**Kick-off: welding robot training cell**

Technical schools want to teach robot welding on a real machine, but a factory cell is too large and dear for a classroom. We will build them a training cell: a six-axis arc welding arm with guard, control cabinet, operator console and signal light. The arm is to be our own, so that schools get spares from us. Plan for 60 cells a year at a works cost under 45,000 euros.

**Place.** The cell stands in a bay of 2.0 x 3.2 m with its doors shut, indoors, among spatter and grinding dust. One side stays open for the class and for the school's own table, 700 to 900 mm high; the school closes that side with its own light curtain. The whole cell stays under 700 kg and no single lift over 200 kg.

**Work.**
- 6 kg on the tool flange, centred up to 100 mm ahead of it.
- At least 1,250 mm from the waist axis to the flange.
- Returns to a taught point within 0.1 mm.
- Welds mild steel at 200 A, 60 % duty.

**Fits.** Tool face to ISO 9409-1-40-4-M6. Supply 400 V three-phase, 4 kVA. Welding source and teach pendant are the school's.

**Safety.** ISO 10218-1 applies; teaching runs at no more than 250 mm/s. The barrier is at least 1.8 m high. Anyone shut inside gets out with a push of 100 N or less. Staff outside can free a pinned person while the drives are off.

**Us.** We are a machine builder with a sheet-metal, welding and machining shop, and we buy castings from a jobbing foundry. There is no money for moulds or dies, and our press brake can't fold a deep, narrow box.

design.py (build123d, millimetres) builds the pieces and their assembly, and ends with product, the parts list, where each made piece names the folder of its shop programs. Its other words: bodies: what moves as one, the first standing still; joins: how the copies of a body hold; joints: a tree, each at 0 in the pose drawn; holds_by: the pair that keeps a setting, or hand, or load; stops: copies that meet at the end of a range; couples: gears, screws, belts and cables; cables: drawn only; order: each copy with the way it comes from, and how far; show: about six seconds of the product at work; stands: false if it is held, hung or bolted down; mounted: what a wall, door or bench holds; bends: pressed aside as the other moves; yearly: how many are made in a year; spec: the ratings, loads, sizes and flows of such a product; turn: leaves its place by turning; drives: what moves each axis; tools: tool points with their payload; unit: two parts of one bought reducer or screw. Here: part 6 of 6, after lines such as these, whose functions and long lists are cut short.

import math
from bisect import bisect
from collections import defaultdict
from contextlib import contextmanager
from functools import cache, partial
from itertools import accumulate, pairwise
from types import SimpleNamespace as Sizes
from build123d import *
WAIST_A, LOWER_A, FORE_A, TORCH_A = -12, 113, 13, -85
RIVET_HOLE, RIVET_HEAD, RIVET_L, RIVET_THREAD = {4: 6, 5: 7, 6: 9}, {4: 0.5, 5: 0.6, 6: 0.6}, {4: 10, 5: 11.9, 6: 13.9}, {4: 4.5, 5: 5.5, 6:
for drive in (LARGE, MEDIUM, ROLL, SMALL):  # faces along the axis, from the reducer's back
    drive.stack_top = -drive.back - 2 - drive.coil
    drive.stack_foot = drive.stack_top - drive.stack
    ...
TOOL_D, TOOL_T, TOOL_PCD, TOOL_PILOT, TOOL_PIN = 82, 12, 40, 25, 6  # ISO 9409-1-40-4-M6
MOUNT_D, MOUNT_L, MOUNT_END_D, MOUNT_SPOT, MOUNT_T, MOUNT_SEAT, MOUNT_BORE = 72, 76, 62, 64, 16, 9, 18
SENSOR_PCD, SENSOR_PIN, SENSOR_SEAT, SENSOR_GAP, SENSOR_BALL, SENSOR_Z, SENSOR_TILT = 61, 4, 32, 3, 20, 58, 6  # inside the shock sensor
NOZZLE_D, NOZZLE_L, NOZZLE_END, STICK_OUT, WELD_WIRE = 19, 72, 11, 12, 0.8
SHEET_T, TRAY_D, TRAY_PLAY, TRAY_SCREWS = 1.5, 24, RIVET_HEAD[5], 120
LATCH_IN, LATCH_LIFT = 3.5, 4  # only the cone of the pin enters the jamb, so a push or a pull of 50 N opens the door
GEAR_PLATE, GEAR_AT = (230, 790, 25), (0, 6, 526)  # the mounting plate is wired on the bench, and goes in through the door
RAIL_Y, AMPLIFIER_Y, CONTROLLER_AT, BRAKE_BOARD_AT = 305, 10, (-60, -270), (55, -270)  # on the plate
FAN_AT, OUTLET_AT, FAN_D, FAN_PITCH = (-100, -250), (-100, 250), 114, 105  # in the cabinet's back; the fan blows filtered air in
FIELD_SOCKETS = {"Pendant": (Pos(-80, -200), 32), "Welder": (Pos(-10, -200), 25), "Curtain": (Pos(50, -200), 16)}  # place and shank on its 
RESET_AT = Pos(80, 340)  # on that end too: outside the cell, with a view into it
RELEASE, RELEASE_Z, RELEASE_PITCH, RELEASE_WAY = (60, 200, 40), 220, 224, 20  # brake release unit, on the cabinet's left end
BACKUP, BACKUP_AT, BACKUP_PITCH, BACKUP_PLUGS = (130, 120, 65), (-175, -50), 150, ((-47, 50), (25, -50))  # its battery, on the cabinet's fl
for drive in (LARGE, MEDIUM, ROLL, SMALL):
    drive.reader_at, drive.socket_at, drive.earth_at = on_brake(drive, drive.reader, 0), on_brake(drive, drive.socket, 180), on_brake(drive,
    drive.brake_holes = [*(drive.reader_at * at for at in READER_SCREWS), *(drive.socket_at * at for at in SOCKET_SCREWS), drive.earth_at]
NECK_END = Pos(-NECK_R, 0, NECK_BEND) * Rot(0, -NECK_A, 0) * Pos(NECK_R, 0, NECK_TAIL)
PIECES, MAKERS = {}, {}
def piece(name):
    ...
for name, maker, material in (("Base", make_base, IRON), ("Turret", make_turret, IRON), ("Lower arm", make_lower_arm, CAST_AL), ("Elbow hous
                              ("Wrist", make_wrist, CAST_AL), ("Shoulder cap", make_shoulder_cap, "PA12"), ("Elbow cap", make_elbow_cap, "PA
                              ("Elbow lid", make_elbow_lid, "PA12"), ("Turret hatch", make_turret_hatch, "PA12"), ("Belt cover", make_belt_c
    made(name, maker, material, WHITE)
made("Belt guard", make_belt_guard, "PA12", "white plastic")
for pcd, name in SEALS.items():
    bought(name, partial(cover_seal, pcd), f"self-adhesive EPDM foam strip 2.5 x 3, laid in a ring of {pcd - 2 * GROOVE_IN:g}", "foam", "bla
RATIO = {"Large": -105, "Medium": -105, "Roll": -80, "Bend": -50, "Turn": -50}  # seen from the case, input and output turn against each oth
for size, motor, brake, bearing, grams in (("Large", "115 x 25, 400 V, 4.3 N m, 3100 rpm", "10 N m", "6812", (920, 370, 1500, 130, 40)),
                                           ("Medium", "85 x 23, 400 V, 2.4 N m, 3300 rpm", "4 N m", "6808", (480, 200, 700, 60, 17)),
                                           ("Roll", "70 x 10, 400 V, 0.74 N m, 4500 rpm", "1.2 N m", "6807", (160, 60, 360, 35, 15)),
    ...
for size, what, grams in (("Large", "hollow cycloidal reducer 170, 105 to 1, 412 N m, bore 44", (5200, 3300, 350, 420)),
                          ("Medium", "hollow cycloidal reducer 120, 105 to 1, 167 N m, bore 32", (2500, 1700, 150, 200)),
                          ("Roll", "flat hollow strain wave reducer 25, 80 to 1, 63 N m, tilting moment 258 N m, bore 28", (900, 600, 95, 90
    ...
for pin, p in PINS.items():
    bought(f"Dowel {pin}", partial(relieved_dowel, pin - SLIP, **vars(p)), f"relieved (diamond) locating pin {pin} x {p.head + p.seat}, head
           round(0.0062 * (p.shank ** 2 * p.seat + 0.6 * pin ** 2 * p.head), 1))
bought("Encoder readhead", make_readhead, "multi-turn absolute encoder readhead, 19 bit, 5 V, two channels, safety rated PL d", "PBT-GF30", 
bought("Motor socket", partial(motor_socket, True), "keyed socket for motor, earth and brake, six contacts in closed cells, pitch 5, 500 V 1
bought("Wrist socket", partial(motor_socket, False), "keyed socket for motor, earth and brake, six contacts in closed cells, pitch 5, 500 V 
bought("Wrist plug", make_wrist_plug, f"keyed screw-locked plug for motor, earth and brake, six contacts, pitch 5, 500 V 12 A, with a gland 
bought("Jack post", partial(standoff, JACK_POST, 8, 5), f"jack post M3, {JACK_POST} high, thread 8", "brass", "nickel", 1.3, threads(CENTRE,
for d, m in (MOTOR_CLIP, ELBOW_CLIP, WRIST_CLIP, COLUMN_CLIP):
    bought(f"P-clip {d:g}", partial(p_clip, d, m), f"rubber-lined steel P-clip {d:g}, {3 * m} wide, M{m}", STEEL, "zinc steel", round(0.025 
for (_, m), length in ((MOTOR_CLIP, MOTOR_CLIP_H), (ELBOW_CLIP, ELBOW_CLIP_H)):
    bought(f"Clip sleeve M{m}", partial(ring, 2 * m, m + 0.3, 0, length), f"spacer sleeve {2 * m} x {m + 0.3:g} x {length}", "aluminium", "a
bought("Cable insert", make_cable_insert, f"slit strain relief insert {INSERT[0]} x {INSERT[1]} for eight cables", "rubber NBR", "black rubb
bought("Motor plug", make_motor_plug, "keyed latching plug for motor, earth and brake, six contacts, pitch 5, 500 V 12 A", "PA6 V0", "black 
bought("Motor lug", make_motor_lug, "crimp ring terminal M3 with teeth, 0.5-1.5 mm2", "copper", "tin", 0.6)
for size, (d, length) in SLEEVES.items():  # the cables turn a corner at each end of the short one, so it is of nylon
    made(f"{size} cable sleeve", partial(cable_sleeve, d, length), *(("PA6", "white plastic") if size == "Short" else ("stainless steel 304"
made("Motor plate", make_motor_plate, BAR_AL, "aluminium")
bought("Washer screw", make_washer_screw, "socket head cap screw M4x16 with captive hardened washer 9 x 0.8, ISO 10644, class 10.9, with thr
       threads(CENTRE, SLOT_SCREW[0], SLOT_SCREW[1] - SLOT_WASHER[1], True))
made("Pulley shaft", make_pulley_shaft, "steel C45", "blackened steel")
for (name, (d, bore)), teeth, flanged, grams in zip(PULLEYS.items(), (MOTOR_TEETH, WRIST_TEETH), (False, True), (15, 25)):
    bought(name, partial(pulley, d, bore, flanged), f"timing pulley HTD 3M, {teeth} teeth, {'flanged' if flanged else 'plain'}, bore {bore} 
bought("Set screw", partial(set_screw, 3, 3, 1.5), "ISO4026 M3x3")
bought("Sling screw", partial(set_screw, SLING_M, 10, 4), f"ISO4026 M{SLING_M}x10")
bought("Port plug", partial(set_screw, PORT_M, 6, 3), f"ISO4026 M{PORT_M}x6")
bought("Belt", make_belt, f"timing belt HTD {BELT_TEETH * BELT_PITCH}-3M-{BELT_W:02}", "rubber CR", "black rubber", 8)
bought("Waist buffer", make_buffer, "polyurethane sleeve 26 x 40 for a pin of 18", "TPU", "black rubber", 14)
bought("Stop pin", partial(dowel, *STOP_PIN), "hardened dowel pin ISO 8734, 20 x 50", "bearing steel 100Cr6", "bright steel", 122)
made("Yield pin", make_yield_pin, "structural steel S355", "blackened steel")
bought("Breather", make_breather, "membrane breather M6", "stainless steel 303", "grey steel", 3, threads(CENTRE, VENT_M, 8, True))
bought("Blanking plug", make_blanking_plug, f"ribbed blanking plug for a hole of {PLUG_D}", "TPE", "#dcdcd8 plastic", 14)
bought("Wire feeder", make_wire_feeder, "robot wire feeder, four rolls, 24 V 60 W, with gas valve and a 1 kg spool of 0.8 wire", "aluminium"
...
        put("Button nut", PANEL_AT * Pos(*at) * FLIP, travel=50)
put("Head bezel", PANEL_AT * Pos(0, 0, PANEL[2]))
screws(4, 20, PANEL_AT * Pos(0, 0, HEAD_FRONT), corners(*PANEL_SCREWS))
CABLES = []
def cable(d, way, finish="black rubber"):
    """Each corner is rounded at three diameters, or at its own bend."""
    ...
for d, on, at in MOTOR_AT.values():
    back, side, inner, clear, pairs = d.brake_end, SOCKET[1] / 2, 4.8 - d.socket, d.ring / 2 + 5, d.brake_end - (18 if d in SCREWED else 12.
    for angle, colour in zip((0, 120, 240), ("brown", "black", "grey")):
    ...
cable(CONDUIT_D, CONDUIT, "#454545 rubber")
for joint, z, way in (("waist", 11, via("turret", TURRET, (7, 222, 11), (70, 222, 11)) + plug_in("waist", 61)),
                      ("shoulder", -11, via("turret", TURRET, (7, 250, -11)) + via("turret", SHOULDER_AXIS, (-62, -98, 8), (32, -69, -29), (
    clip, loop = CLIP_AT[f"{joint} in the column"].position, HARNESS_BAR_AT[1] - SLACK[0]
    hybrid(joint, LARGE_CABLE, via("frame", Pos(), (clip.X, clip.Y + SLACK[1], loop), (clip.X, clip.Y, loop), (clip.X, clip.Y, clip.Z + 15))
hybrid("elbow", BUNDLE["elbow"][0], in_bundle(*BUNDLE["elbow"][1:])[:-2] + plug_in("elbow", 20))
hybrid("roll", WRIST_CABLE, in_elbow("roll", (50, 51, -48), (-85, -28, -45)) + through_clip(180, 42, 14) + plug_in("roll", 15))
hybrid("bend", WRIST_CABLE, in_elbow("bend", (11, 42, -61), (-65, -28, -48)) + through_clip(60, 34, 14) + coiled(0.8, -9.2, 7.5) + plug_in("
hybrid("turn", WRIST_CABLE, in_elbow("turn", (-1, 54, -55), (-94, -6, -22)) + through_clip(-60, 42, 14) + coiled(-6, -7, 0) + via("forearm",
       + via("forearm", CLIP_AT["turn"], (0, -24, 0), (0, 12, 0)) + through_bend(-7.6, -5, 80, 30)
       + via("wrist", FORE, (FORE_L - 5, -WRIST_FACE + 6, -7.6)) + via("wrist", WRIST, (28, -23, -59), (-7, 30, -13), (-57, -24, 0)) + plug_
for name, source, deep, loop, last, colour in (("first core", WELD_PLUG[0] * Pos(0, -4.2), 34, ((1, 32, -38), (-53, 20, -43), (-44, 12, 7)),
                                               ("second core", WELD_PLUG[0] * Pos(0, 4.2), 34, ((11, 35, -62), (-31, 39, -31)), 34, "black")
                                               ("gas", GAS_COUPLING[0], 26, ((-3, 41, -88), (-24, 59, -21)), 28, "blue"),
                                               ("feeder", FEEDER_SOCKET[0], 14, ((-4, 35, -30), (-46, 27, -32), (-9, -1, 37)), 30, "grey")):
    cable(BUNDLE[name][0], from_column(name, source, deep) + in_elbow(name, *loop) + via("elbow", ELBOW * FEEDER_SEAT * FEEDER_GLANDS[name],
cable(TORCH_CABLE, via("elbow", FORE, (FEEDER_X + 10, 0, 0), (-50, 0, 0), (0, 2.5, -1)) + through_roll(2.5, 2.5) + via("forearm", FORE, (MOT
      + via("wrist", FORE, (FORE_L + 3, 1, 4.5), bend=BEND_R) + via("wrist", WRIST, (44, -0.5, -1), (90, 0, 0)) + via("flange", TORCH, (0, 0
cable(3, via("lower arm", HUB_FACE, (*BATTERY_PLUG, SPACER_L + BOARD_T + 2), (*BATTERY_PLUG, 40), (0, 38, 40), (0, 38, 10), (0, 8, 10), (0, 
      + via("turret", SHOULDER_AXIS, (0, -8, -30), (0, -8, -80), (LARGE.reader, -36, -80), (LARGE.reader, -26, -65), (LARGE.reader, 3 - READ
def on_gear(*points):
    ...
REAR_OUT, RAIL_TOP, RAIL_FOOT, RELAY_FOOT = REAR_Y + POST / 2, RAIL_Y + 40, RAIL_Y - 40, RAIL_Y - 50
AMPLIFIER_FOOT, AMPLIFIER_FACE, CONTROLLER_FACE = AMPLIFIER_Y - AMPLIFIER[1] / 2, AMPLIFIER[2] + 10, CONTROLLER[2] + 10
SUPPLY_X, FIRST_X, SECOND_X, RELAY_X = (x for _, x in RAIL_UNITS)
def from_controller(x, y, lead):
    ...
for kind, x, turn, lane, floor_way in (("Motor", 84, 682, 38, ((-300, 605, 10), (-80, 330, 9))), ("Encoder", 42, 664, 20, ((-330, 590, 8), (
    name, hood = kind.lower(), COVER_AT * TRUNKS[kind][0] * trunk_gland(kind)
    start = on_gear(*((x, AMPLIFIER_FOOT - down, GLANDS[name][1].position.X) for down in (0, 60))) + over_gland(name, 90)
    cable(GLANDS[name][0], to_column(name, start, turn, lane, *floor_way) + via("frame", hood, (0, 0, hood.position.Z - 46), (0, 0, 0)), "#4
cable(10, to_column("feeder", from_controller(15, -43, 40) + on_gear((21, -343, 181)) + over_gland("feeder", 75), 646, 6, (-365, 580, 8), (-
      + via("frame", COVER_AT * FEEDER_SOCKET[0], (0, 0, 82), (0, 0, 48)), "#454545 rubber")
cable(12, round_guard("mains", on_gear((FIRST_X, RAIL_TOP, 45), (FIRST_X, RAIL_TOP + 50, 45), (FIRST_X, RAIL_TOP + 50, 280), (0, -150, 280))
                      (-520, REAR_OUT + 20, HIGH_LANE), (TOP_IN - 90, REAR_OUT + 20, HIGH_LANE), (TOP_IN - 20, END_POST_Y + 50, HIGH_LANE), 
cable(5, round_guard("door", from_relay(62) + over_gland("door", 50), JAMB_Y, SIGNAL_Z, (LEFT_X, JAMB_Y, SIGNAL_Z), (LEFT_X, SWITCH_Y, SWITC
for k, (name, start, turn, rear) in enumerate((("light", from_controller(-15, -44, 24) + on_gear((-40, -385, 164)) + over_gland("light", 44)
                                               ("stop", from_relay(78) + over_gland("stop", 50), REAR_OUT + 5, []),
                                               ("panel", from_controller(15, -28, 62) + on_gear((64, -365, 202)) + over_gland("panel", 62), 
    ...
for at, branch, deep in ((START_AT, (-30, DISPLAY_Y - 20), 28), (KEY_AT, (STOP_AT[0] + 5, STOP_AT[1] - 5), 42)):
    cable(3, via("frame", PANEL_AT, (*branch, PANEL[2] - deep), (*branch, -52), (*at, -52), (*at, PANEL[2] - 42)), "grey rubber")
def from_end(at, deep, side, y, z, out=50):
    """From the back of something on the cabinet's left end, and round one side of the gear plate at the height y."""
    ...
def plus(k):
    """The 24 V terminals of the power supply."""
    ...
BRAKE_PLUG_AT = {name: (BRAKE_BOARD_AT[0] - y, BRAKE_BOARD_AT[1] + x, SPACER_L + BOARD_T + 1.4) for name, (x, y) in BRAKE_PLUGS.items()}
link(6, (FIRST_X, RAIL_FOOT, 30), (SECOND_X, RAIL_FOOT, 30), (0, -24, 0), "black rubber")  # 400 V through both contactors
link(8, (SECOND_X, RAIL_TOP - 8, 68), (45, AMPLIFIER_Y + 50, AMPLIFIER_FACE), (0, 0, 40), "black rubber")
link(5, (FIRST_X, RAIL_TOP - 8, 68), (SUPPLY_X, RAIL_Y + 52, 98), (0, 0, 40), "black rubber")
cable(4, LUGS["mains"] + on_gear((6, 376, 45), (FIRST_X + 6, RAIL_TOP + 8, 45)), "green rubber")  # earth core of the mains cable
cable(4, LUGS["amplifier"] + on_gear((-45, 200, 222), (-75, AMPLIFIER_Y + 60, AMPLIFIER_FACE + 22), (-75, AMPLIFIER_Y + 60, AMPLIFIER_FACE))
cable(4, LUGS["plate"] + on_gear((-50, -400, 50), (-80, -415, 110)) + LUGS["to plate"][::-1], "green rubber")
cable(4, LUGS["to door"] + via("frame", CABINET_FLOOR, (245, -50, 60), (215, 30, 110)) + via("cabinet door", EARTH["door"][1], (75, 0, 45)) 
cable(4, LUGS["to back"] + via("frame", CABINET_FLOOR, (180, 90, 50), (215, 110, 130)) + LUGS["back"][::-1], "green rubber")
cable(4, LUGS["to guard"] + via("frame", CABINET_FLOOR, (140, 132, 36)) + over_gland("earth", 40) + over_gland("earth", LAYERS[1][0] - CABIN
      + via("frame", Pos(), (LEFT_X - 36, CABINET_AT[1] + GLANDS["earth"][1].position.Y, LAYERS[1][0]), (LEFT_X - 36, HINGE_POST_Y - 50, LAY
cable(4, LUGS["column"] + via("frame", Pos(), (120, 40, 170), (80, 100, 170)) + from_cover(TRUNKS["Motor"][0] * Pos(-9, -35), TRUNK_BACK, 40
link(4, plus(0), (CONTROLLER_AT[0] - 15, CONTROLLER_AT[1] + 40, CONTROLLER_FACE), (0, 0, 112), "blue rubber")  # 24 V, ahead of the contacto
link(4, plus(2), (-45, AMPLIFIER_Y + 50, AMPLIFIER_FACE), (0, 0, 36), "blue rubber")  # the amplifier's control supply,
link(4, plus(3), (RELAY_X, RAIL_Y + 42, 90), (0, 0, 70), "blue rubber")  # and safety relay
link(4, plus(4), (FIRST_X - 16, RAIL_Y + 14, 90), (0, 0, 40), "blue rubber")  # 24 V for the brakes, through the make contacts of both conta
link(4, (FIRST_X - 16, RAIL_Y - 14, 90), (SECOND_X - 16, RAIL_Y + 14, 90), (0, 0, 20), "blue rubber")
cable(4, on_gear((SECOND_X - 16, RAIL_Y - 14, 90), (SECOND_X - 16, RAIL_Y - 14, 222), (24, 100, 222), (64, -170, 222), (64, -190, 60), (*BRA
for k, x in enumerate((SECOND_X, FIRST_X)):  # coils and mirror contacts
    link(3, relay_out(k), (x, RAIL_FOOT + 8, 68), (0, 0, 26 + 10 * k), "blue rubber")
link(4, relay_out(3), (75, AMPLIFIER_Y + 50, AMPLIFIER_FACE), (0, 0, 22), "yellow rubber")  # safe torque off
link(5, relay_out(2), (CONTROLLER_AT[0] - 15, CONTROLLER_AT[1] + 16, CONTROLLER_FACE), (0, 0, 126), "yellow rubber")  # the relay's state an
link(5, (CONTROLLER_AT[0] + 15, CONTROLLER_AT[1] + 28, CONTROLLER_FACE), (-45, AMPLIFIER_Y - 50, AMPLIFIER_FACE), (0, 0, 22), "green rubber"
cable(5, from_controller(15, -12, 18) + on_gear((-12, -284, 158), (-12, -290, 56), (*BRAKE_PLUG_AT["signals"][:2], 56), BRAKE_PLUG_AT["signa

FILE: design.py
ON_RELEASE = Pos(0, RELEASE_Z)
cable(6, from_end(ON_RELEASE * Pos(-3.5, -3), -0.6, 1, BRAKE_PLUG_AT["brakes"][1], 48) + on_gear((*BRAKE_PLUG_AT["brakes"][:2], 48), BRAKE_PLUG_AT["brakes"]), "grey rubber")  # brake coils: from the board to the release unit
cable(6, from_end(ON_RELEASE * Pos(3.5, -3), -0.6, -1, AMPLIFIER_Y - 50, AMPLIFIER_FACE + 34) + on_gear(*((-15, AMPLIFIER_Y - 50, AMPLIFIER_FACE + out) for out in (34, 0))), "grey rubber")  # and on to the amplifier, where the motor trunk starts
ON_BACKUP = BACKUP_SEAT * Pos(0, 0, RIVET_HEAD[5] + BACKUP[2] + 10)
cable(4, via("frame", CABINET_END * ON_RELEASE, (0, 4, 0.6), (0, 4, -92)) + via("frame", ON_BACKUP, (*BACKUP_PLUGS[0], 0)), "blue rubber")  # its own 24 V, from its battery,
cable(4, via("frame", ON_BACKUP, (*BACKUP_PLUGS[1], 0)) + on_gear((-106, RAIL_Y - 75, -150), *((-GEAR_PLATE[0] / 2 - 14, RAIL_Y - 75, z) for z in (-60, 116)), (*plus(1)[:2], 116), plus(1)), "blue rubber")  # which is charged from ahead of the contactors
for k, (name, (at, _)) in enumerate(FIELD_SOCKETS.items()):  # each has its channels of the relay; pendant and welder have their signals from the controller too
    y, z = RELAY_FOOT - 20 - 12 * k, 52 - 9 * k
    cable(5, from_end(at * Pos(-3, 0), 14, 1, y, z, 20 + 10 * k) + on_gear((RELAY_X, y, z), (RELAY_X, RELAY_FOOT, z)), "grey rubber")
    if name != "Curtain":
        end = from_controller(-15, -14 - 14 * k, 22)
        cable(5, from_end(at * Pos(3, -3), 14, -1, CONTROLLER_AT[1] - 14 - 14 * k, CONTROLLER_FACE + 22) + end[::-1], "grey rubber")
cable(4, from_end(RESET_AT, 42, 1, RAIL_Y + 62, 60) + on_gear((RELAY_X + 10, RAIL_Y + 66, 60), (RELAY_X + 10, RAIL_Y + 50, 60)), "grey rubber")
TO_FAN = on_gear(plus(5), (*plus(5)[:2], 146), (124, 215, 146)) + via("frame", CABINET_BACK * Pos(*FAN_AT), (-54, 90, -50), (-54, 40, -50), (-54, 40, -SHEET_T - 25))
for way, colour in ((-1, "red"), (1, "blue")):
    cable(1.8, beside(TO_FAN, way_of(GEAR, way * Y)), f"{colour} rubber")

if __name__ == "__main__":
    assembly = Compound(children=[
        PLACES["Floor plate"][0] * piece("Floor plate"),  # Floor plate-1
        PLACES["Plinth"][0] * piece("Plinth"),  # Plinth-1
        PLACES["Plinth top"][0] * piece("Plinth top"),  # Plinth top-1
        PLACES["Column foot"][0] * piece("Column foot"),  # Column foot-1
        PLACES["Column back"][0] * piece("Column back"),  # Column back-1
        *[at * piece("Earth stud") for at in PLACES["Earth stud"]],  # Earth stud
        *[at * piece("Earth lug") for at in PLACES["Earth lug"]],  # Earth lug
        *[at * piece("Earth lock washer") for at in PLACES["Earth lock washer"]],  # Earth lock washer
        *[at * piece("Earth nut") for at in PLACES["Earth nut"]],  # Earth nut
        PLACES["Column half"][0] * piece("Column half"),  # Column half-1
        PLACES["Harness bar"][0] * piece("Harness bar"),  # Harness bar-1
        PLACES["Top plate"][0] * piece("Top plate"),  # Top plate-1
        *[at * piece("Screw M12x25") for at in PLACES["Screw M12x25"]],  # Screw M12x25
        PLACES["Base dowel"][0] * piece("Base dowel"),  # Base dowel-1
        PLACES["Diamond dowel"][0] * piece("Diamond dowel"),  # Diamond dowel-1
        PLACES["Turret"][0] * piece("Turret"),  # Turret-1
        *[at * piece("Dowel 6") for at in PLACES["Dowel 6"]],  # Dowel 6
        *[at * piece("Large motor can") for at in PLACES["Large motor can"]],  # Large motor can
        *[at * piece("Large bearing outer ring") for at in PLACES["Large bearing outer ring"]],  # Large bearing outer ring
        *[at * piece("Large bearing inner ring") for at in PLACES["Large bearing inner ring"]],  # Large bearing inner ring
        *[at * piece("Large stator") for at in PLACES["Large stator"]],  # Large stator
        *[at * piece("Large rotor shaft") for at in PLACES["Large rotor shaft"]],  # Large rotor shaft
        *[at * piece("Large rotor") for at in PLACES["Large rotor"]],  # Large rotor
        *[at * piece("Large reducer case") for at in PLACES["Large reducer case"]],  # Large reducer case

        *[at * piece("Large reducer output") for at in PLACES["Large reducer output"]],  # Large reducer output
        *[at * piece("Large reducer input") for at in PLACES["Large reducer input"]],  # Large reducer input
        *[at * piece("Large output bearing") for at in PLACES["Large output bearing"]],  # Large output bearing
        *[at * piece("Large output seal") for at in PLACES["Large output seal"]],  # Large output seal
        *[at * piece("Dowel 10") for at in PLACES["Dowel 10"]],  # Dowel 10
        *[at * piece("Large brake") for at in PLACES["Large brake"]],  # Large brake
        *[at * piece("Large brake disc") for at in PLACES["Large brake disc"]],  # Large brake disc
        *[at * piece("Screw M5x85") for at in PLACES["Screw M5x85"]],  # Screw M5x85
        *[at * piece("Large encoder ring") for at in PLACES["Large encoder ring"]],  # Large encoder ring
        *[at * piece("Encoder readhead") for at in PLACES["Encoder readhead"]],  # Encoder readhead
        *[at * piece("Large sleeve guide") for at in PLACES["Large sleeve guide"]],  # Large sleeve guide
        *[at * piece("Screw M3x16") for at in PLACES["Screw M3x16"]],  # Screw M3x16
        *[at * piece("Motor lug") for at in PLACES["Motor lug"]],  # Motor lug
        *[at * piece("Screw M3x6") for at in PLACES["Screw M3x6"]],  # Screw M3x6
        *[at * piece("Motor socket") for at in PLACES["Motor socket"]],  # Motor socket
        *[at * piece("Screw M3x8") for at in PLACES["Screw M3x8"]],  # Screw M3x8
        *[at * piece("Motor plug") for at in PLACES["Motor plug"]],  # Motor plug
        *[at * piece("Clip sleeve M3") for at in PLACES["Clip sleeve M3"]],  # Clip sleeve M3
        *[at * piece("P-clip 10") for at in PLACES["P-clip 10"]],  # P-clip 10
        *[at * piece("Large cable sleeve") for at in PLACES["Large cable sleeve"]],  # Large cable sleeve
        *[at * piece("Large O-ring") for at in PLACES["Large O-ring"]],  # Large O-ring
        *[at * piece("Screw M8x40") for at in PLACES["Screw M8x40"]],  # Screw M8x40
        PLACES["Stop pin"][0] * piece("Stop pin"),  # Stop pin-1
        PLACES["Breather"][0] * piece("Breather"),  # Breather-1
        PLACES["Port plug"][0] * piece("Port plug"),  # Port plug-1
        PLACES["Base"][0] * piece("Base"),  # Base-1
        PLACES["Yield pin"][0] * piece("Yield pin"),  # Yield pin-1
        PLACES["Waist buffer"][0] * piece("Waist buffer"),  # Waist buffer-1
        *[at * piece("Screw M12x35") for at in PLACES["Screw M12x35"]],  # Screw M12x35
        *[at * piece("Screw M8x35") for at in PLACES["Screw M8x35"]],  # Screw M8x35
        *[at * piece("Conduit gland") for at in PLACES["Conduit gland"]],  # Conduit gland
        *[at * piece("Cable insert") for at in PLACES["Cable insert"]],  # Cable insert
        PLACES["Lower arm"][0] * piece("Lower arm"),  # Lower arm-1
        PLACES["Sling screw"][0] * piece("Sling screw"),  # Sling screw-1
        PLACES["Medium motor can"][0] * piece("Medium motor can"),  # Medium motor can-1
        PLACES["Medium bearing outer ring"][0] * piece("Medium bearing outer ring"),  # Medium bearing outer ring-1
        PLACES["Medium bearing inner ring"][0] * piece("Medium bearing inner ring"),  # Medium bearing inner ring-1
        PLACES["Medium stator"][0] * piece("Medium stator"),  # Medium stator-1
        PLACES["Medium rotor shaft"][0] * piece("Medium rotor shaft"),  # Medium rotor shaft-1
        PLACES["Medium rotor"][0] * piece("Medium rotor"),  # Medium rotor-1
        PLACES["Medium reducer case"][0] * piece("Medium reducer case"),  # Medium reducer case-1
        PLACES["Medium reducer output"][0] * piece("Medium reducer output"),  # Medium reducer output-1
        PLACES["Medium reducer input"][0] * piece("Medium reducer input"),  # Medium reducer input-1
        PLACES["Medium output bearing"][0] * piece("Medium output bearing"),  # Medium output bearing-1
        PLACES["Medium output seal"][0] * piece("Medium output seal"),  # Medium output seal-1
        PLACES["Dowel 8"][0] * piece("Dowel 8"),  # Dowel 8-1
        PLACES["Medium brake"][0] * piece("Medium brake"),  # Medium brake-1
        PLACES["Medium brake disc"][0] * piece("Medium brake disc"),  # Medium brake disc-1
        *[at * piece("Screw M4x70") for at in PLACES["Screw M4x70"]],  # Screw M4x70
        PLACES["Medium encoder ring"][0] * piece("Medium encoder ring"),  # Medium encoder ring-1
        PLACES["Medium sleeve guide"][0] * piece("Medium sleeve guide"),  # Medium sleeve guide-1
        PLACES["Medium cable sleeve"][0] * piece("Medium cable sleeve"),  # Medium cable sleeve-1
        PLACES["Medium O-ring"][0] * piece("Medium O-ring"),  # Medium O-ring-1
        *[at * piece("Screw M6x30") for at in PLACES["Screw M6x30"]],  # Screw M6x30
        PLACES["Large washer ring"][0] * piece("Large washer ring"),  # Large washer ring-1
        *[at * piece("Screw M12x40") for at in PLACES["Screw M12x40"]],  # Screw M12x40
        *[at * piece("Spacer") for at in PLACES["Spacer"]],  # Spacer
        PLACES["Battery board"][0] * piece("Battery board"),  # Battery board-1
        PLACES["Elbow housing"][0] * piece("Elbow housing"),  # Elbow housing-1
        PLACES["Medium washer ring"][0] * piece("Medium washer ring"),  # Medium washer ring-1
        *[at * piece("Screw M8x30") for at in PLACES["Screw M8x30"]],  # Screw M8x30
        PLACES["Clip sleeve M5"][0] * piece("Clip sleeve M5"),  # Clip sleeve M5-1
        PLACES["P-clip 14"][0] * piece("P-clip 14"),  # P-clip 14-1
        PLACES["Screw M5x45"][0] * piece("Screw M5x45"),  # Screw M5x45-1
        *[at * piece("Dowel 4") for at in PLACES["Dowel 4"]],  # Dowel 4
        PLACES["Roll motor can"][0] * piece("Roll motor can"),  # Roll motor can-1
        PLACES["Roll bearing outer ring"][0] * piece("Roll bearing outer ring"),  # Roll bearing outer ring-1
        PLACES["Roll bearing inner ring"][0] * piece("Roll bearing inner ring"),  # Roll bearing inner ring-1
        PLACES["Roll stator"][0] * piece("Roll stator"),  # Roll stator-1
        PLACES["Roll rotor shaft"][0] * piece("Roll rotor shaft"),  # Roll rotor shaft-1
        PLACES["Roll rotor"][0] * piece("Roll rotor"),  # Roll rotor-1
        PLACES["Roll reducer case"][0] * piece("Roll reducer case"),  # Roll reducer case-1
        PLACES["Roll reducer output"][0] * piece("Roll reducer output"),  # Roll reducer output-1
        PLACES["Roll reducer input"][0] * piece("Roll reducer input"),  # Roll reducer input-1
        PLACES["Roll output bearing"][0] * piece("Roll output bearing"),  # Roll output bearing-1
        PLACES["Roll output seal"][0] * piece("Roll output seal"),  # Roll output seal-1
        PLACES["Roll brake"][0] * piece("Roll brake"),  # Roll brake-1
        PLACES["Roll brake disc"][0] * piece("Roll brake disc"),  # Roll brake disc-1
        *[at * piece("Screw M4x55") for at in PLACES["Screw M4x55"]],  # Screw M4x55
        PLACES["Roll encoder ring"][0] * piece("Roll encoder ring"),  # Roll encoder ring-1
        PLACES["Roll sleeve guide"][0] * piece("Roll sleeve guide"),  # Roll sleeve guide-1
        *[at * piece("Wrist socket") for at in PLACES["Wrist socket"]],  # Wrist socket
        *[at * piece("Jack post") for at in PLACES["Jack post"]],  # Jack post
        *[at * piece("Wrist plug") for at in PLACES["Wrist plug"]],  # Wrist plug
        PLACES["Roll cable sleeve"][0] * piece("Roll cable sleeve"),  # Roll cable sleeve-1
        PLACES["Roll O-ring"][0] * piece("Roll O-ring"),  # Roll O-ring-1
        *[at * piece("Screw M4x20") for at in PLACES["Screw M4x20"]],  # Screw M4x20
        PLACES["Forearm"][0] * piece("Forearm"),  # Forearm-1
        PLACES["Roll washer ring"][0] * piece("Roll washer ring"),  # Roll washer ring-1
        PLACES["Blanking plug"][0] * piece("Blanking plug"),  # Blanking plug-1
        PLACES["Bend reducer case"][0] * piece("Bend reducer case"),  # Bend reducer case-1
        PLACES["Bend reducer output"][0] * piece("Bend reducer output"),  # Bend reducer output-1
        PLACES["Bend reducer input"][0] * piece("Bend reducer input"),  # Bend reducer input-1
        PLACES["Bend output bearing"][0] * piece("Bend output bearing"),  # Bend output bearing-1
        PLACES["Bend output seal"][0] * piece("Bend output seal"),  # Bend output seal-1
        PLACES["Pulley shaft"][0] * piece("Pulley shaft"),  # Pulley shaft-1
        PLACES["Short cable sleeve"][0] * piece("Short cable sleeve"),  # Short cable sleeve-1
        PLACES["Bend O-ring"][0] * piece("Bend O-ring"),  # Bend O-ring-1
        *[at * piece("Screw M3x14") for at in PLACES["Screw M3x14"]],  # Screw M3x14
        PLACES["Wrist pulley"][0] * piece("Wrist pulley"),  # Wrist pulley-1
        *[at * piece("Set screw") for at in PLACES["Set screw"]],  # Set screw
        *[at * piece("Small motor can") for at in PLACES["Small motor can"]],  # Small motor can
        *[at * piece("Small bearing outer ring") for at in PLACES["Small bearing outer ring"]],  # Small bearing outer ring
        *[at * piece("Small bearing inner ring") for at in PLACES["Small bearing inner ring"]],  # Small bearing inner ring
        *[at * piece("Small stator") for at in PLACES["Small stator"]],  # Small stator
        *[at * piece("Small rotor shaft") for at in PLACES["Small rotor shaft"]],  # Small rotor shaft
        *[at * piece("Small rotor") for at in PLACES["Small rotor"]],  # Small rotor
        PLACES["Motor plate"][0] * piece("Motor plate"),  # Motor plate-1
        *[at * piece("Washer screw") for at in PLACES["Washer screw"]],  # Washer screw
        *[at * piece("Small brake") for at in PLACES["Small brake"]],  # Small brake
        *[at * piece("Small brake disc") for at in PLACES["Small brake disc"]],  # Small brake disc
        *[at * piece("Screw M3x55") for at in PLACES["Screw M3x55"]],  # Screw M3x55
        *[at * piece("Small encoder ring") for at in PLACES["Small encoder ring"]],  # Small encoder ring
        *[at * piece("Small sleeve guide") for at in PLACES["Small sleeve guide"]],  # Small sleeve guide
        PLACES["P-clip 6.5"][0] * piece("P-clip 6.5"),  # P-clip 6.5-1
        PLACES["Screw M3x20"][0] * piece("Screw M3x20"),  # Screw M3x20-1
        PLACES["Motor pulley"][0] * piece("Motor pulley"),  # Motor pulley-1
        *[at * piece("Screw M4x16") for at in PLACES["Screw M4x16"]],  # Screw M4x16
        PLACES["Belt guard"][0] * piece("Belt guard"),  # Belt guard-1
        *[at * piece("Screw M4x12") for at in PLACES["Screw M4x12"]],  # Screw M4x12
        PLACES["Belt"][0] * piece("Belt"),  # Belt-1
        PLACES["Wrist"][0] * piece("Wrist"),  # Wrist-1
        PLACES["Bend washer ring"][0] * piece("Bend washer ring"),  # Bend washer ring-1
        PLACES["Turn reducer case"][0] * piece("Turn reducer case"),  # Turn reducer case-1
        PLACES["Turn reducer output"][0] * piece("Turn reducer output"),  # Turn reducer output-1
        PLACES["Turn reducer input"][0] * piece("Turn reducer input"),  # Turn reducer input-1
        PLACES["Turn output bearing"][0] * piece("Turn output bearing"),  # Turn output bearing-1
        PLACES["Turn output seal"][0] * piece("Turn output seal"),  # Turn output seal-1
        PLACES["Small cable sleeve"][0] * piece("Small cable sleeve"),  # Small cable sleeve-1
        PLACES["Small O-ring"][0] * piece("Small O-ring"),  # Small O-ring-1
        PLACES["Wrist cap"][0] * piece("Wrist cap"),  # Wrist cap-1
        *[at * piece("Screw M3x12") for at in PLACES["Screw M3x12"]],  # Screw M3x12
        PLACES["Tool flange"][0] * piece("Tool flange"),  # Tool flange-1
        *[at * piece("Screw M4x14") for at in PLACES["Screw M4x14"]],  # Screw M4x14
        PLACES["Belt cover"][0] * piece("Belt cover"),  # Belt cover-1
        *[at * piece("Screw M4x10") for at in PLACES["Screw M4x10"]],  # Screw M4x10
        *[at * piece("Conduit clamp") for at in PLACES["Conduit clamp"]],  # Conduit clamp
        *[at * piece("Screw M5x20") for at in PLACES["Screw M5x20"]],  # Screw M5x20
        PLACES["Shoulder cap"][0] * piece("Shoulder cap"),  # Shoulder cap-1
        PLACES["Shoulder cap seal"][0] * piece("Shoulder cap seal"),  # Shoulder cap seal-1
        PLACES["Elbow cap"][0] * piece("Elbow cap"),  # Elbow cap-1
        PLACES["Elbow cap seal"][0] * piece("Elbow cap seal"),  # Elbow cap seal-1
        PLACES["Conduit nut"][0] * piece("Conduit nut"),  # Conduit nut-1
        PLACES["Wire feeder"][0] * piece("Wire feeder"),  # Wire feeder-1
        *[at * piece("Screw M5x16") for at in PLACES["Screw M5x16"]],  # Screw M5x16
        PLACES["Motor dome"][0] * piece("Motor dome"),  # Motor dome-1
        PLACES["Motor dome seal"][0] * piece("Motor dome seal"),  # Motor dome seal-1
        PLACES["Elbow lid"][0] * piece("Elbow lid"),  # Elbow lid-1
        *[at * piece("Lid seal") for at in PLACES["Lid seal"]],  # Lid seal
        PLACES["Turret hatch"][0] * piece("Turret hatch"),  # Turret hatch-1
        *[at * piece("Screw M16x30") for at in PLACES["Screw M16x30"]],  # Screw M16x30
        PLACES["P-clip 27"][0] * piece("P-clip 27"),  # P-clip 27-1
        *[at * piece("Screw M6x10") for at in PLACES["Screw M6x10"]],  # Screw M6x10
        PLACES["Column cover"][0] * piece("Column cover"),  # Column cover-1
        PLACES["Motor trunk socket"][0] * piece("Motor trunk socket"),  # Motor trunk socket-1
        *[at * piece("Screw M4x8") for at in PLACES["Screw M4x8"]],  # Screw M4x8
        PLACES["Encoder trunk socket"][0] * piece("Encoder trunk socket"),  # Encoder trunk socket-1
        PLACES["Feeder socket"][0] * piece("Feeder socket"),  # Feeder socket-1
        *[at * piece("Panel nut M20") for at in PLACES["Panel nut M20"]],  # Panel nut M20
        PLACES["Welding plug"][0] * piece("Welding plug"),  # Welding plug-1
        PLACES["Panel nut M24"][0] * piece("Panel nut M24"),  # Panel nut M24-1
        PLACES["Gas coupling"][0] * piece("Gas coupling"),  # Gas coupling-1
        *[at * piece("Panel nut M12") for at in PLACES["Panel nut M12"]],  # Panel nut M12
        *[at * piece("Screw M5x8") for at in PLACES["Screw M5x8"]],  # Screw M5x8
        PLACES["Motor trunk plug"][0] * piece("Motor trunk plug"),  # Motor trunk plug-1
        PLACES["Encoder trunk plug"][0] * piece("Encoder trunk plug"),  # Encoder trunk plug-1
        PLACES["Torch mount"][0] * piece("Torch mount"),  # Torch mount-1
        *[at * piece("Screw M6x20") for at in PLACES["Screw M6x20"]],  # Screw M6x20
        PLACES["Shock sensor"][0] * piece("Shock sensor"),  # Shock sensor-1
        PLACES["Torch body"][0] * piece("Torch body"),  # Torch body-1
        *[at * piece("Screw M4x25") for at in PLACES["Screw M4x25"]],  # Screw M4x25
        PLACES["Swan neck"][0] * piece("Swan neck"),  # Swan neck-1
        PLACES["Union nut"][0] * piece("Union nut"),  # Union nut-1
        PLACES["Gas nozzle"][0] * piece("Gas nozzle"),  # Gas nozzle-1
        PLACES["Contact tip"][0] * piece("Contact tip"),  # Contact tip-1
        *[at * piece("Post foot") for at in PLACES["Post foot"]],  # Post foot
        PLACES["Hinge post"][0] * piece("Hinge post"),  # Hinge post-1
        *[at * piece("Hinge pin leaf") for at in PLACES["Hinge pin leaf"]],  # Hinge pin leaf
        *[at * piece("Post plug") for at in PLACES["Post plug"]],  # Post plug
        PLACES["Line post"][0] * piece("Line post"),  # Line post-1
        PLACES["Corner post"][0] * piece("Corner post"),  # Corner post-1
        PLACES["End post"][0] * piece("End post"),  # End post-1
        PLACES["Light post"][0] * piece("Light post"),  # Light post-1
        PLACES["Light plate"][0] * piece("Light plate"),  # Light plate-1
        *[at * piece("Cable bush") for at in PLACES["Cable bush"]],  # Cable bush
        *[at * piece("Narrow rail") for at in PLACES["Narrow rail"]],  # Narrow rail
        *[at * piece("Stile") for at in PLACES["Stile"]],  # Stile
        *[at * piece("Narrow bar") for at in PLACES["Narrow bar"]],  # Narrow bar
        *[at * piece("Narrow mesh") for at in PLACES["Narrow mesh"]],  # Narrow mesh
        *[at * piece("Jamb stile") for at in PLACES["Jamb stile"]],  # Jamb stile
        *[at * piece("Screw M8x10") for at in PLACES["Screw M8x10"]],  # Screw M8x10
        PLACES["Door jamb"][0] * piece("Door jamb"),  # Door jamb-1
        PLACES["Door rail"][0] * piece("Door rail"),  # Door rail-1
        PLACES["Hinge stile"][0] * piece("Hinge stile"),  # Hinge stile-1
        PLACES["Lock stile"][0] * piece("Lock stile"),  # Lock stile-1
        PLACES["Door cap"][0] * piece("Door cap"),  # Door cap-1
        PLACES["Door mesh"][0] * piece("Door mesh"),  # Door mesh-1
        *[at * piece("Hinge eye leaf") for at in PLACES["Hinge eye leaf"]],  # Hinge eye leaf
        *[at * piece("Door stop") for at in PLACES["Door stop"]],  # Door stop
        PLACES["Door grip"][0] * piece("Door grip"),  # Door grip-1
        PLACES["Door handle"][0] * piece("Door handle"),  # Door handle-1
        *[at * piece("Screw M6x14") for at in PLACES["Screw M6x14"]],  # Screw M6x14
        *[at * piece("Rivet nut M4") for at in PLACES["Rivet nut M4"]],  # Rivet nut M4
        PLACES["Switch magnet"][0] * piece("Switch magnet"),  # Switch magnet-1
        PLACES["Latch body"][0] * piece("Latch body"),  # Latch body-1
        PLACES["Latch pin"][0] * piece("Latch pin"),  # Latch pin-1
        PLACES["Door switch"][0] * piece("Door switch"),  # Door switch-1
        *[at * piece("Screw M4x30") for at in PLACES["Screw M4x30"]],  # Screw M4x30
        PLACES["Door header"][0] * piece("Door header"),  # Door header-1
        *[at * piece("Screw M8x8") for at in PLACES["Screw M8x8"]],  # Screw M8x8
        *[at * piece("Wall rail") for at in PLACES["Wall rail"]],  # Wall rail
        PLACES["Wall bar"][0] * piece("Wall bar"),  # Wall bar-1
        PLACES["End stile"][0] * piece("End stile"),  # End stile-1
        PLACES["Wall jamb"][0] * piece("Wall jamb"),  # Wall jamb-1
        *[at * piece("Rivet nut M6") for at in PLACES["Rivet nut M6"]],  # Rivet nut M6
        PLACES["Window foot rail"][0] * piece("Window foot rail"),  # Window foot rail-1
        PLACES["Window sill"][0] * piece("Window sill"),  # Window sill-1
        PLACES["Window bar"][0] * piece("Window bar"),  # Window bar-1
        PLACES["Window top rail"][0] * piece("Window top rail"),  # Window top rail-1
        PLACES["Window mesh"][0] * piece("Window mesh"),  # Window mesh-1
        PLACES["Sill mesh"][0] * piece("Sill mesh"),  # Sill mesh-1
        *[at * piece("Rivet nut M5") for at in PLACES["Rivet nut M5"]],  # Rivet nut M5
        PLACES["Welding screen"][0] * piece("Welding screen"),  # Welding screen-1
        *[at * piece("Screen spacer") for at in PLACES["Screen spacer"]],  # Screen spacer
        *[at * piece("Screen washer") for at in PLACES["Screen washer"]],  # Screen washer
        PLACES["Window sheet"][0] * piece("Window sheet"),  # Window sheet-1
        *[at * piece("Pull") for at in PLACES["Pull"]],  # Pull
        PLACES["Upper sheet"][0] * piece("Upper sheet"),  # Upper sheet-1
        PLACES["Lower sheet"][0] * piece("Lower sheet"),  # Lower sheet-1
        *[at * piece("Rear rail") for at in PLACES["Rear rail"]],  # Rear rail
        PLACES["Rear bar"][0] * piece("Rear bar"),  # Rear bar-1
        PLACES["Rear mesh"][0] * piece("Rear mesh"),  # Rear mesh-1
        PLACES["Isolator"][0] * piece("Isolator"),  # Isolator-1
        PLACES["Light base"][0] * piece("Light base"),  # Light base-1
        PLACES["Green tier"][0] * piece("Green tier"),  # Green tier-1
        PLACES["Amber tier"][0] * piece("Amber tier"),  # Amber tier-1
        PLACES["Red tier"][0] * piece("Red tier"),  # Red tier-1
        *[at * piece("Light ring") for at in PLACES["Light ring"]],  # Light ring
        PLACES["Light cap"][0] * piece("Light cap"),  # Light cap-1
        PLACES["Cabinet floor"][0] * piece("Cabinet floor"),  # Cabinet floor-1
        *[at * piece("Cabinet rail") for at in PLACES["Cabinet rail"]],  # Cabinet rail
        *[at * piece("Cabinet sill") for at in PLACES["Cabinet sill"]],  # Cabinet sill
        *[at * piece("Cabinet post") for at in PLACES["Cabinet post"]],  # Cabinet post
        *[at * piece("Cabinet rear post") for at in PLACES["Cabinet rear post"]],  # Cabinet rear post
        *[at * piece("Gear bracket") for at in PLACES["Gear bracket"]],  # Gear bracket
        PLACES["Cabinet end"][0] * piece("Cabinet end"),  # Cabinet end-1
        *[at * piece("Stop tab") for at in PLACES["Stop tab"]],  # Stop tab
        PLACES["Cabinet front"][0] * piece("Cabinet front"),  # Cabinet front-1
        PLACES["Cabinet lid"][0] * piece("Cabinet lid"),  # Cabinet lid-1
        *[at * piece("Foot insert") for at in PLACES["Foot insert"]],  # Foot insert
        *[at * piece("Foot pad") for at in PLACES["Foot pad"]],  # Foot pad
        *[at * piece("Levelling foot") for at in PLACES["Levelling foot"]],  # Levelling foot
        PLACES["Cable gland 4"][0] * piece("Cable gland 4"),  # Cable gland 4-1
        *[at * piece("Cable gland 5") for at in PLACES["Cable gland 5"]],  # Cable gland 5
        PLACES["Cable gland 18"][0] * piece("Cable gland 18"),  # Cable gland 18-1
        *[at * piece("Panel nut M32") for at in PLACES["Panel nut M32"]],  # Panel nut M32
        *[at * piece("Cable gland 7") for at in PLACES["Cable gland 7"]],  # Cable gland 7
        *[at * piece("Panel nut M16") for at in PLACES["Panel nut M16"]],  # Panel nut M16
        PLACES["Cable gland 14"][0] * piece("Cable gland 14"),  # Cable gland 14-1
        *[at * piece("Panel nut M25") for at in PLACES["Panel nut M25"]],  # Panel nut M25
        PLACES["Cable gland 10"][0] * piece("Cable gland 10"),  # Cable gland 10-1
        PLACES["Cable gland 12"][0] * piece("Cable gland 12"),  # Cable gland 12-1
        PLACES["Pendant socket"][0] * piece("Pendant socket"),  # Pendant socket-1
        PLACES["Welder socket"][0] * piece("Welder socket"),  # Welder socket-1
        PLACES["Curtain socket"][0] * piece("Curtain socket"),  # Curtain socket-1
        PLACES["Reset button"][0] * piece("Reset button"),  # Reset button-1
        *[at * piece("Button nut") for at in PLACES["Button nut"]],  # Button nut
        PLACES["Release unit"][0] * piece("Release unit"),  # Release unit-1
        PLACES["Release battery"][0] * piece("Release battery"),  # Release battery-1
        PLACES["Gear plate"][0] * piece("Gear plate"),  # Gear plate-1
        PLACES["Servo amplifier"][0] * piece("Servo amplifier"),  # Servo amplifier-1
        PLACES["Controller"][0] * piece("Controller"),  # Controller-1
        PLACES["Brake board"][0] * piece("Brake board"),  # Brake board-1
        PLACES["Top-hat rail"][0] * piece("Top-hat rail"),  # Top-hat rail-1
        PLACES["Power supply"][0] * piece("Power supply"),  # Power supply-1
        *[at * piece("Contactor") for at in PLACES["Contactor"]],  # Contactor
        PLACES["Safety relay"][0] * piece("Safety relay"),  # Safety relay-1
        *[at * piece("Gear washer") for at in PLACES["Gear washer"]],  # Gear washer
        *[at * piece("Gear nut") for at in PLACES["Gear nut"]],  # Gear nut
        PLACES["Door seal"][0] * piece("Door seal"),  # Door seal-1
        PLACES["Cabinet door"][0] * piece("Cabinet door"),  # Cabinet door-1
        PLACES["Cabinet lock barrel"][0] * piece("Cabinet lock barrel"),  # Cabinet lock barrel-1
        PLACES["Cabinet lock plug"][0] * piece("Cabinet lock plug"),  # Cabinet lock plug-1
        *[at * piece("Lock nut") for at in PLACES["Lock nut"]],  # Lock nut
        *[at * piece("Pivot washer") for at in PLACES["Pivot washer"]],  # Pivot washer
        *[at * piece("Pivot bush") for at in PLACES["Pivot bush"]],  # Pivot bush
        *[at * piece("Lock tongue") for at in PLACES["Lock tongue"]],  # Lock tongue
        *[at * piece("Tongue washer") for at in PLACES["Tongue washer"]],  # Tongue washer
        PLACES["Cabinet back"][0] * piece("Cabinet back"),  # Cabinet back-1
        PLACES["Back seal"][0] * piece("Back seal"),  # Back seal-1
        PLACES["Fan"][0] * piece("Fan"),  # Fan-1
        *[at * piece("Filter mat") for at in PLACES["Filter mat"]],  # Filter mat
        *[at * piece("Air filter") for at in PLACES["Air filter"]],  # Air filter
        *[at * piece("Filter nut") for at in PLACES["Filter nut"]],  # Filter nut
        PLACES["Console foot"][0] * piece("Console foot"),  # Console foot-1
        PLACES["Console leg"][0] * piece("Console leg"),  # Console leg-1
        PLACES["Leg plate"][0] * piece("Leg plate"),  # Leg plate-1
        PLACES["Console floor"][0] * piece("Console floor"),  # Console floor-1
        PLACES["Console shell"][0] * piece("Console shell"),  # Console shell-1
        PLACES["Console side"][0] * piece("Console side"),  # Console side-1
        PLACES["Console deck"][0] * piece("Console deck"),  # Console deck-1
        PLACES["Console top"][0] * piece("Console top"),  # Console top-1
        PLACES["Head body"][0] * piece("Head body"),  # Head body-1
        PLACES["Head hood"][0] * piece("Head hood"),  # Head hood-1
        PLACES["Console door"][0] * piece("Console door"),  # Console door-1
        PLACES["Console lock barrel"][0] * piece("Console lock barrel"),  # Console lock barrel-1
        PLACES["Console lock plug"][0] * piece("Console lock plug"),  # Console lock plug-1
        PLACES["Control panel"][0] * piece("Control panel"),  # Control panel-1
        PLACES["Display"][0] * piece("Display"),  # Display-1
        PLACES["Emergency stop"][0] * piece("Emergency stop"),  # Emergency stop-1
        PLACES["Start button"][0] * piece("Start button"),  # Start button-1
        PLACES["Key switch"][0] * piece("Key switch"),  # Key switch-1
        PLACES["Head bezel"][0] * piece("Head bezel"),  # Head bezel-1
    ])


def hinge(name, on, moves, at, way=Z, travel=None, **more):
    return {"name": name, "type": "hinge", "on": on, "moves": moves, "at": list(at.position), "axis": way_of(at, way), **({"range": list(travel)} if travel else {}), **more}


def from_pose(low, high, pose):
    return low - pose, high - pose


# The ranges are each joint's own. Guard, console and cabinet stand within reach, and forearm or wrist meet the lower arm in up to the last 12 degrees of J3, as J4 and J5 stand:
# the controller's safe motion module (ISO 10218-1, 5.12.3) watches axes, space and speed by both channels of each encoder, and opens the safety relay.
# Joint: fixed link, moving link, frame and axis, range, the link that carries the motor, reducer, rated and peak N m, degrees a second
AXES = {"waist": ("frame", "turret", MOUNT, Z, from_pose(-165, 165, WAIST_A), "turret", "Large", 360, 900, 175),
        "shoulder": ("turret", "lower arm", LOWER, Z, from_pose(-135, 75, LOWER_A - 90), "turret", "Large", 360, 900, 175),
        "elbow": ("lower arm", "elbow", ELBOW, Z, from_pose(-83, 170, FORE_A - LOWER_A + 90), "lower arm", "Medium", 167, 412, 185),
        "roll": ("elbow", "forearm", ELBOW, X, (-180, 180), "elbow", "Roll", 40, 100, 330),
        "bend": ("forearm", "wrist", WRIST, Z, from_pose(-130, 130, TORCH_A - FORE_A), "forearm", "Bend", 22, 43, 360),
        "turn": ("wrist", "flange", WRIST, X, (-360, 360), "wrist", "Turn", 14, 34, 600)}


def input_ratio(name, fixed, moving, at, way, travel, carrier, kind, *_):
    """Turns of the reducer's input for one of the joint, each about its own hinge's axis."""
    return RATIO[kind] * round(Vector(way_of(at, way)).dot(Vector(way_of(SEATS[name], Z)))) * (1 if carrier == fixed else -1)


product = {
    "name": "Welding robot training cell",
    "yearly": 60,

    "pieces": PIECES,
    "bodies": dict(BODIES),
    "joins": JOINS,
    "joints": [
        *(hinge(name, *axis[:5]) for name, axis in AXES.items()),
        *(hinge(f"{name} input", axis[5], f"{name} input", SEATS[name]) for name, axis in AXES.items()),
        hinge("bend rotor", "forearm", "bend rotor", BEND_MOTOR, -Z),
        {**hinge("shock sensor", "flange", "torch", TORCH * Pos(0, 0, SENSOR_Z), holds_by=sensor), "type": "ball", "range": {"tilt": [-SENSOR_TILT, SENSOR_TILT], "lean": [-SENSOR_TILT, SENSOR_TILT], "turn": [-1, 1]}},
        hinge("door", "frame", "door", HINGE_AT[0], Z, (0, 90), after={"latch": LATCH_LIFT}),
        {"name": "latch", "type": "slide", "on": "door", "moves": "latch", "at": list(LATCH_AT.position), "axis": way_of(LATCH_AT, Z), "range": [0, 12], "holds_by": ["Latch body-1", "Latch pin-1"]},
        *(hinge(f"{name.lower()} door", "frame", f"{name.lower()} door", pivot, Y, (0, 116), after={f"{name.lower()} lock": 90}) for name, (pivot, _) in DOORS.items()),
        *(hinge(f"{name.lower()} lock", f"{name.lower()} door", f"{name.lower()} lock", lock, Z, (0, 90), holds_by=[f"{name} lock barrel-1", f"{name} lock plug-1"]) for name, (_, lock) in DOORS.items())],
    "stops": [{"joint": "door", "at": 0, "between": [door_stops[0], door_jamb]}],
    "bends": [["Door seal-1", "Cabinet door-1"]],  # the door's hinge edge wipes the foam
    "couples": [
        *({"follows": f"{name} input", "drive": name, "ratio": input_ratio(name, *axis), "between": [UNITS[name][2], UNITS[name][1]], "unit": True} for name, axis in AXES.items()),
        {"follows": "bend rotor", "drive": "bend input", "between": [motor_pulley, wrist_pulley], "belt": belt}],
    "drives": [{"joint": name, "by": MOTORS[name], "rated": axis[7], "peak": axis[8], "speed": axis[9], "brake": True} for name, axis in AXES.items()],
    "tools": [{"on": tool_flange, "at": list(TORCH.position), "payload_kg": 6}],
    # Electrics.
    # 400 V, three phases and earth, 10 A: building > fused isolator > mains cable > two contactors in series (18 A) > servo amplifier; a branch ahead of the contactors feeds the power supply.
    # Earth: mains cable > stud on the gear plate > a stud and lead each to amplifier and cabinet floor, and from the floor to door, back and guard; the motor trunk's earth core > stud in the column,
    #   and > each hybrid cable > socket > green lead > lug on the steel brake > tie screws > reducer case > the link that it is screwed to. No earth path runs through a bearing.
    # Up to 400 V from the amplifier, one output for each motor, peak 7 A (J1, J2), 4 A (J3), 2 A (J4), 1.2 A (J5, J6): motor trunk (18 phases, 12 brake cores, earth) > its 32-pole connector on the column
    #   > one hybrid cable > plug and socket > phase leads. No two connectors outside the arm are of one size, so none fits another's socket.
    # 5 V, 0.1 A for each encoder: amplifier > encoder trunk (36 cores) > its 42-pole connector > the screened pairs of each hybrid cable > encoder lead > readhead. Battery board, 3.6 V, 0.08 mA: keeps the turn counts,
    #   through the J2 readhead and a pair of cores that is common to all hybrid cables. A lost count is found again from the zero slots of that joint.
    # 24 V, 10 A from the power supply, of which 7.7 are drawn: the amplifier's control supply (1.5 A), so that encoders and field bus live on with the contactors open; controller with stack light, display and pendant (2.1 A);
    #   safety relay, contactor coils and light curtain (1.2 A); fan (0.2 A); the release battery's charger (0.2 A); and, through a make contact of each contactor in series, the brake board (2.5 A).
    #   Its six outputs (0.6 A for J1 and J2, 0.45 A for J3, 0.33 A for J4, 0.25 A for J5 and J6) > release unit > motor trunk > hybrid cable > socket > brake leads.
    #   A button of the release unit, while it is held, changes one brake over to 24 V from the release battery, so that a trapped person can be freed with the drives dead and the isolator off.
    # Safety relay: two inputs each from emergency stop and key switch (stop cable), door switch, light curtain, the pendant's stop, its enabling switch and the safe motion module, one each from the reset button
    #   and the contactors' mirror contacts. Outputs: both contactor coils, the amplifier's safe torque off, the welder's enable; its state and the mode go to the controller.
    #     always: both stops out, and the safe motion module content
    #     run:    door shut and curtain clear; the enabling switch counts for nothing
    #     teach:  enabling switch held in its middle position, and the safe motion module holds the tool to 250 mm/s; door and curtain count for nothing, and the welder is off
    #   After a stop, an opened door, a broken curtain, a turn of the key or a loss of power, the outputs stay off until the reset button, outside the cell, is pressed and let go; only then does the start button work.
    #   Either contactor alone takes the 400 V from the drives and the 24 V from the brakes, whatever the controller does. The front is open as sold: run needs a light curtain or a fence's switch on the curtain socket.
    # Start button and display > panel cable > controller; stack light > its own cable > controller. Welder and pendant are the school's, and plug into their sockets on the cabinet's left end.
    # Welding current, 200 A at 60 % duty: welder outside the cell > welding plug on the column > two cores of 16 mm2 > wire feeder > torch cable > torch body; the return lead goes from the work to the welder.
    #   Gas: coupling on the column > hose > the feeder's valve > torch cable. Feeder, 24 V 2.5 A from the welder, and the shock sensor's break contact: welder socket > controller > feeder cable > feeder socket > feeder.
    #   The closed wrist limits the wire to 0.8, from a spool of 100 on which it lies more tightly than in any bend here: 2 x 60 degrees at R100 and 2 x 90 at R45, in a PTFE liner that is renewed with the belt.
    "cables": CABLES,
    "order": ORDER,
    "show": [{"move": {"waist": -36, "shoulder": -22, "elbow": 12, "roll": 0, "bend": 10, "turn": -180}, "seconds": 1.2},
             {"move": {"shoulder": -48, "elbow": 2, "roll": 25, "bend": 42}, "seconds": 0.9},
             {"light": True, "seconds": 0.2},
             {"move": {"waist": -62, "shoulder": -54, "elbow": 12, "roll": -25, "bend": 38, "turn": 180}, "seconds": 2.2, "steady": True},
             {"move": {"shoulder": -20, "elbow": 14, "roll": 0, "bend": 6}, "seconds": 0.7},
             {"move": {"waist": 0, "shoulder": 0, "elbow": 0, "bend": 0, "turn": 0}, "seconds": 1.2}],
    "stands": False,
    "mounted": ["Floor plate-1", "Console foot-1", *(f"{foot}-{k + 1}" for foot in ("Post foot", "Foot pad") for k in range(len(PLACES[foot])))],  # each has holes for floor anchors
    "spec": {"grams": 619000,
             "volts": 400, "watts": 4000, "mates": [[tool_flange, f"PCD {TOOL_PCD}"]],
             "flows": [{"of": "argon", "bar": 0.2, "in": list((TORCH * Pos(0, 0, MOUNT_L)).position), "out": list((NECK_AT * NECK_END * Pos(3.5, 0, NOZZLE_L - 4)).position), "bore": 1}]},
}
